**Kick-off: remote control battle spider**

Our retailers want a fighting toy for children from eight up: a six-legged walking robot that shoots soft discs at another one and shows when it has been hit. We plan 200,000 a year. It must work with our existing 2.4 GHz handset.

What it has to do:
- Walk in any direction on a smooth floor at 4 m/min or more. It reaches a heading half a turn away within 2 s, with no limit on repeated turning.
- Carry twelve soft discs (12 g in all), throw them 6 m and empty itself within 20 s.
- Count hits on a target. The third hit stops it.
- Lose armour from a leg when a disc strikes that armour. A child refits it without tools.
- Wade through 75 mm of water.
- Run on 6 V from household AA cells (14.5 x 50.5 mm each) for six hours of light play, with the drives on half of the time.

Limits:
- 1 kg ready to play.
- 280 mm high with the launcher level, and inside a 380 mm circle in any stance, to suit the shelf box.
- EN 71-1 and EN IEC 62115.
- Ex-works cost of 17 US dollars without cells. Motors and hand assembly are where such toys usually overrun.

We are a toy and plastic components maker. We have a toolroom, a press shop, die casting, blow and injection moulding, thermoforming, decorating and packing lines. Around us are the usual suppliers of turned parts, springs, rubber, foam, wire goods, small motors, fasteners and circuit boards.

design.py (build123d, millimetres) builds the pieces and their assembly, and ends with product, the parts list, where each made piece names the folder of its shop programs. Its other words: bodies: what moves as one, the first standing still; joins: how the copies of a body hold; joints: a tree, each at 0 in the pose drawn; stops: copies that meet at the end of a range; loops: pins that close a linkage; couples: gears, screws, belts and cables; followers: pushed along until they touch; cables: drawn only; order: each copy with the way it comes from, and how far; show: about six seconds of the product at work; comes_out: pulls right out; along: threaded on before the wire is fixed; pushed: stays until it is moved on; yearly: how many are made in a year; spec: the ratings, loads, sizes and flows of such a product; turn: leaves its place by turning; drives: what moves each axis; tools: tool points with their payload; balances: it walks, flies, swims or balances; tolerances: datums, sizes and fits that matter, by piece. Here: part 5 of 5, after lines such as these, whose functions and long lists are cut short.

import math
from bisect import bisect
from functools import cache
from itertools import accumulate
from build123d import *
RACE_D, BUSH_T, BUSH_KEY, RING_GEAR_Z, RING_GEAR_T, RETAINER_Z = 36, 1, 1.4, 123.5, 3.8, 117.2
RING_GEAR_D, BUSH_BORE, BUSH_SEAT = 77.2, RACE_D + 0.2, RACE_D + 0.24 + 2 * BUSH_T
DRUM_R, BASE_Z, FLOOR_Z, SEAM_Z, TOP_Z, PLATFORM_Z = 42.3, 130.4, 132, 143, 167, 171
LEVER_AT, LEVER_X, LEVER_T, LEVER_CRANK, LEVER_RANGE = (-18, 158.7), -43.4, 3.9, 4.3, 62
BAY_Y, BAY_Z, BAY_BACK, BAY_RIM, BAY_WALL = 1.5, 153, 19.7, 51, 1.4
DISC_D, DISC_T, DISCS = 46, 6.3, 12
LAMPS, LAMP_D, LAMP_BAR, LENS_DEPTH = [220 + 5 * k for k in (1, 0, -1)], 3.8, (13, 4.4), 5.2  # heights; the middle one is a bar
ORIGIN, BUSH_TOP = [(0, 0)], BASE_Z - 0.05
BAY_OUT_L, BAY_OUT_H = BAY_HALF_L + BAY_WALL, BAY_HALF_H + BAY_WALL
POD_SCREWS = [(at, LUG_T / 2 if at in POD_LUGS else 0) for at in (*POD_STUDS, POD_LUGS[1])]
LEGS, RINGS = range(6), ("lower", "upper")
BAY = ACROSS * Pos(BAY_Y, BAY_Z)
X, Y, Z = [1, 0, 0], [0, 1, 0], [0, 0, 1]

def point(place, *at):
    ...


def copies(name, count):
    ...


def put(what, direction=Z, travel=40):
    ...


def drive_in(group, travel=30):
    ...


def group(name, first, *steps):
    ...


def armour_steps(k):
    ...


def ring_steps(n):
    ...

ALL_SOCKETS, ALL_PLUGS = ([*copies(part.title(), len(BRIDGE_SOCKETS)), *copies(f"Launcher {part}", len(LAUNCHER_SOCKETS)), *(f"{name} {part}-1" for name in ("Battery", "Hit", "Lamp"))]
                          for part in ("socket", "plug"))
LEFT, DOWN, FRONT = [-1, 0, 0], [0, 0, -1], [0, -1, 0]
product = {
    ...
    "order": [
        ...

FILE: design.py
        # The gearbox is stacked on its right plate, which lies on a jig with two timing pins and a rest for each stem, and is greased before it is closed.
        group("gearbox", "Gearbox plate-1", put([*copies("Crank shaft", 2), "Walk shaft-1"], LEFT), put("Upper carrier-1", LEFT), put("Crank-1", LEFT), put("Crank-2", LEFT), put("Idler-1", LEFT), put("Lower carrier-1", LEFT),
              put("Idler wheel-1", LEFT), put("Walk gear-1", LEFT), put("@walk clutch", LEFT), put("Motor plate-1", LEFT), drive_in("gearbox"), put("@walk motor", LEFT)),
        put("@gearbox", Z, 90), drive_in("gearbox feet", 50),
        # The body now stands upside down in a jig with a cradle for each shin, which holds the legs' pegs upright until the cover is on.
        *ring_steps(1), *ring_steps(0), put("Bottom cover-1", DOWN), drive_in("bottom cover"),
        group("battery box", "Battery box-1", put([*copies("Terminal contact", 2), *copies("Bridge contact", 2), "Cross contact-1"], X), put("Door insert-1", X), put("Cell ribbon-1", X)), put("@battery box", X), drive_in("battery box", 50),
        group("lever", "Lift lever-1", put("Lift clutch-1", LEFT)), group("lift", ["Lift motor-1", "Lift shaft-1"], put("@lever", LEFT)), put("@lift"),
        group("mount", "Launcher mount-1", put("Launcher pins-1")),
        group("shell", "Turret shell-1", put("@mount"), put("Hinge pin-1", LEFT, 30)),  # the launcher's two plugs go through the holes at the hinge, and come up with the others through the slot
        put("@shell"), drive_in("shell"), put("Nose-1", FRONT), put("Nose screw-1", X),
        put("Pod floor-1"), drive_in("pod floor"), group("board", "Board-1", put(["Main switch-1", "Main switch lever-1"]), put(ALL_SOCKETS)), put("@board"), drive_in("board"),
        put(ALL_PLUGS, Z, 12),
        group("face", "Pod face-1", put("Lamp lens-1", Y), put(copies("Lamp", len(LAMPS)), Y)),
        group("left pod", "Left pod-1", put(["Hit switch-1", "Hit plunger-1", "Hit terminals-1"], X), put("@face", X), put("Cage-1", X), put("Spike-1", LEFT)),
        {"put": ["@left pod"], "path": [[-4.8, 0, 0], [0, 0, 30]]}, put("Right pod-1", X), put(copies("Pod screw", len(POD_SCREWS)), X, 30),
        group("lid", "Magazine-1", put(["Launch motor-1", "Launch rotor-1"]), put("Capacitor-2"), put(["Feed motor-1", "Feed shaft-1"]), put(copies("Motor screw", 2), DOWN), put("Tower-1"), drive_in("tower"), put(["Launch wheel-1", "Pusher-1"], DOWN)),
        group("launcher", "Deck-1", put("Launcher pads-1", DOWN), put("@lid"), drive_in("deck"), drive_in("tower front")), put("@launcher", Z, 70),
        *(put(disc, Z, 90) for disc in copies("Disc", DISCS)),
        *(put(cell, X) for cell in copies("Cell", 4)), put("Door washer-1", X), {"put": ["Battery door-1"], "turn": {"at": point(BAY, 0, -BAY_OUT_H, BAY_RIM), "axis": Y, "angle": 30}, "path": [[20, 0, 10]]}, put("Door screw-1", X, 30),
        *(step for k in LEGS for step in armour_steps(k)),
    ],
    "show": [
        {"move": {"walk": 360, "turret": 0}, "seconds": 2.4, "steady": True},
        {"move": {"turret": 60, "walk": 360}, "seconds": 1},
        {"move": {"aim": LEVER_RANGE}, "seconds": 1},
        {"move": {"launch wheel": 360, "feed": 240}, "seconds": 1, "steady": True},
        {"move": {"launch wheel": 540, "feed": 360, "shot": 60}, "seconds": 0.5, "steady": True},
    ],
    # The turret's bearing is held to one side of its sizes, so that it cannot bind.
    "tolerances": {"Hip body": {"features": [{"at": [0, BUSH_SEAT / 2, BUSH_TOP - 2], "size": [0, 0.2]}]},
                   "Turret base": {"features": [{"at": [0, RACE_D / 2, BASE_Z - 1], "size": [-0.2, 0]}]}},
    "spec": {"grams": 820, "size": [None, None, 254], "volts": 6, "run_hours": 6, "use": "toy"},
}
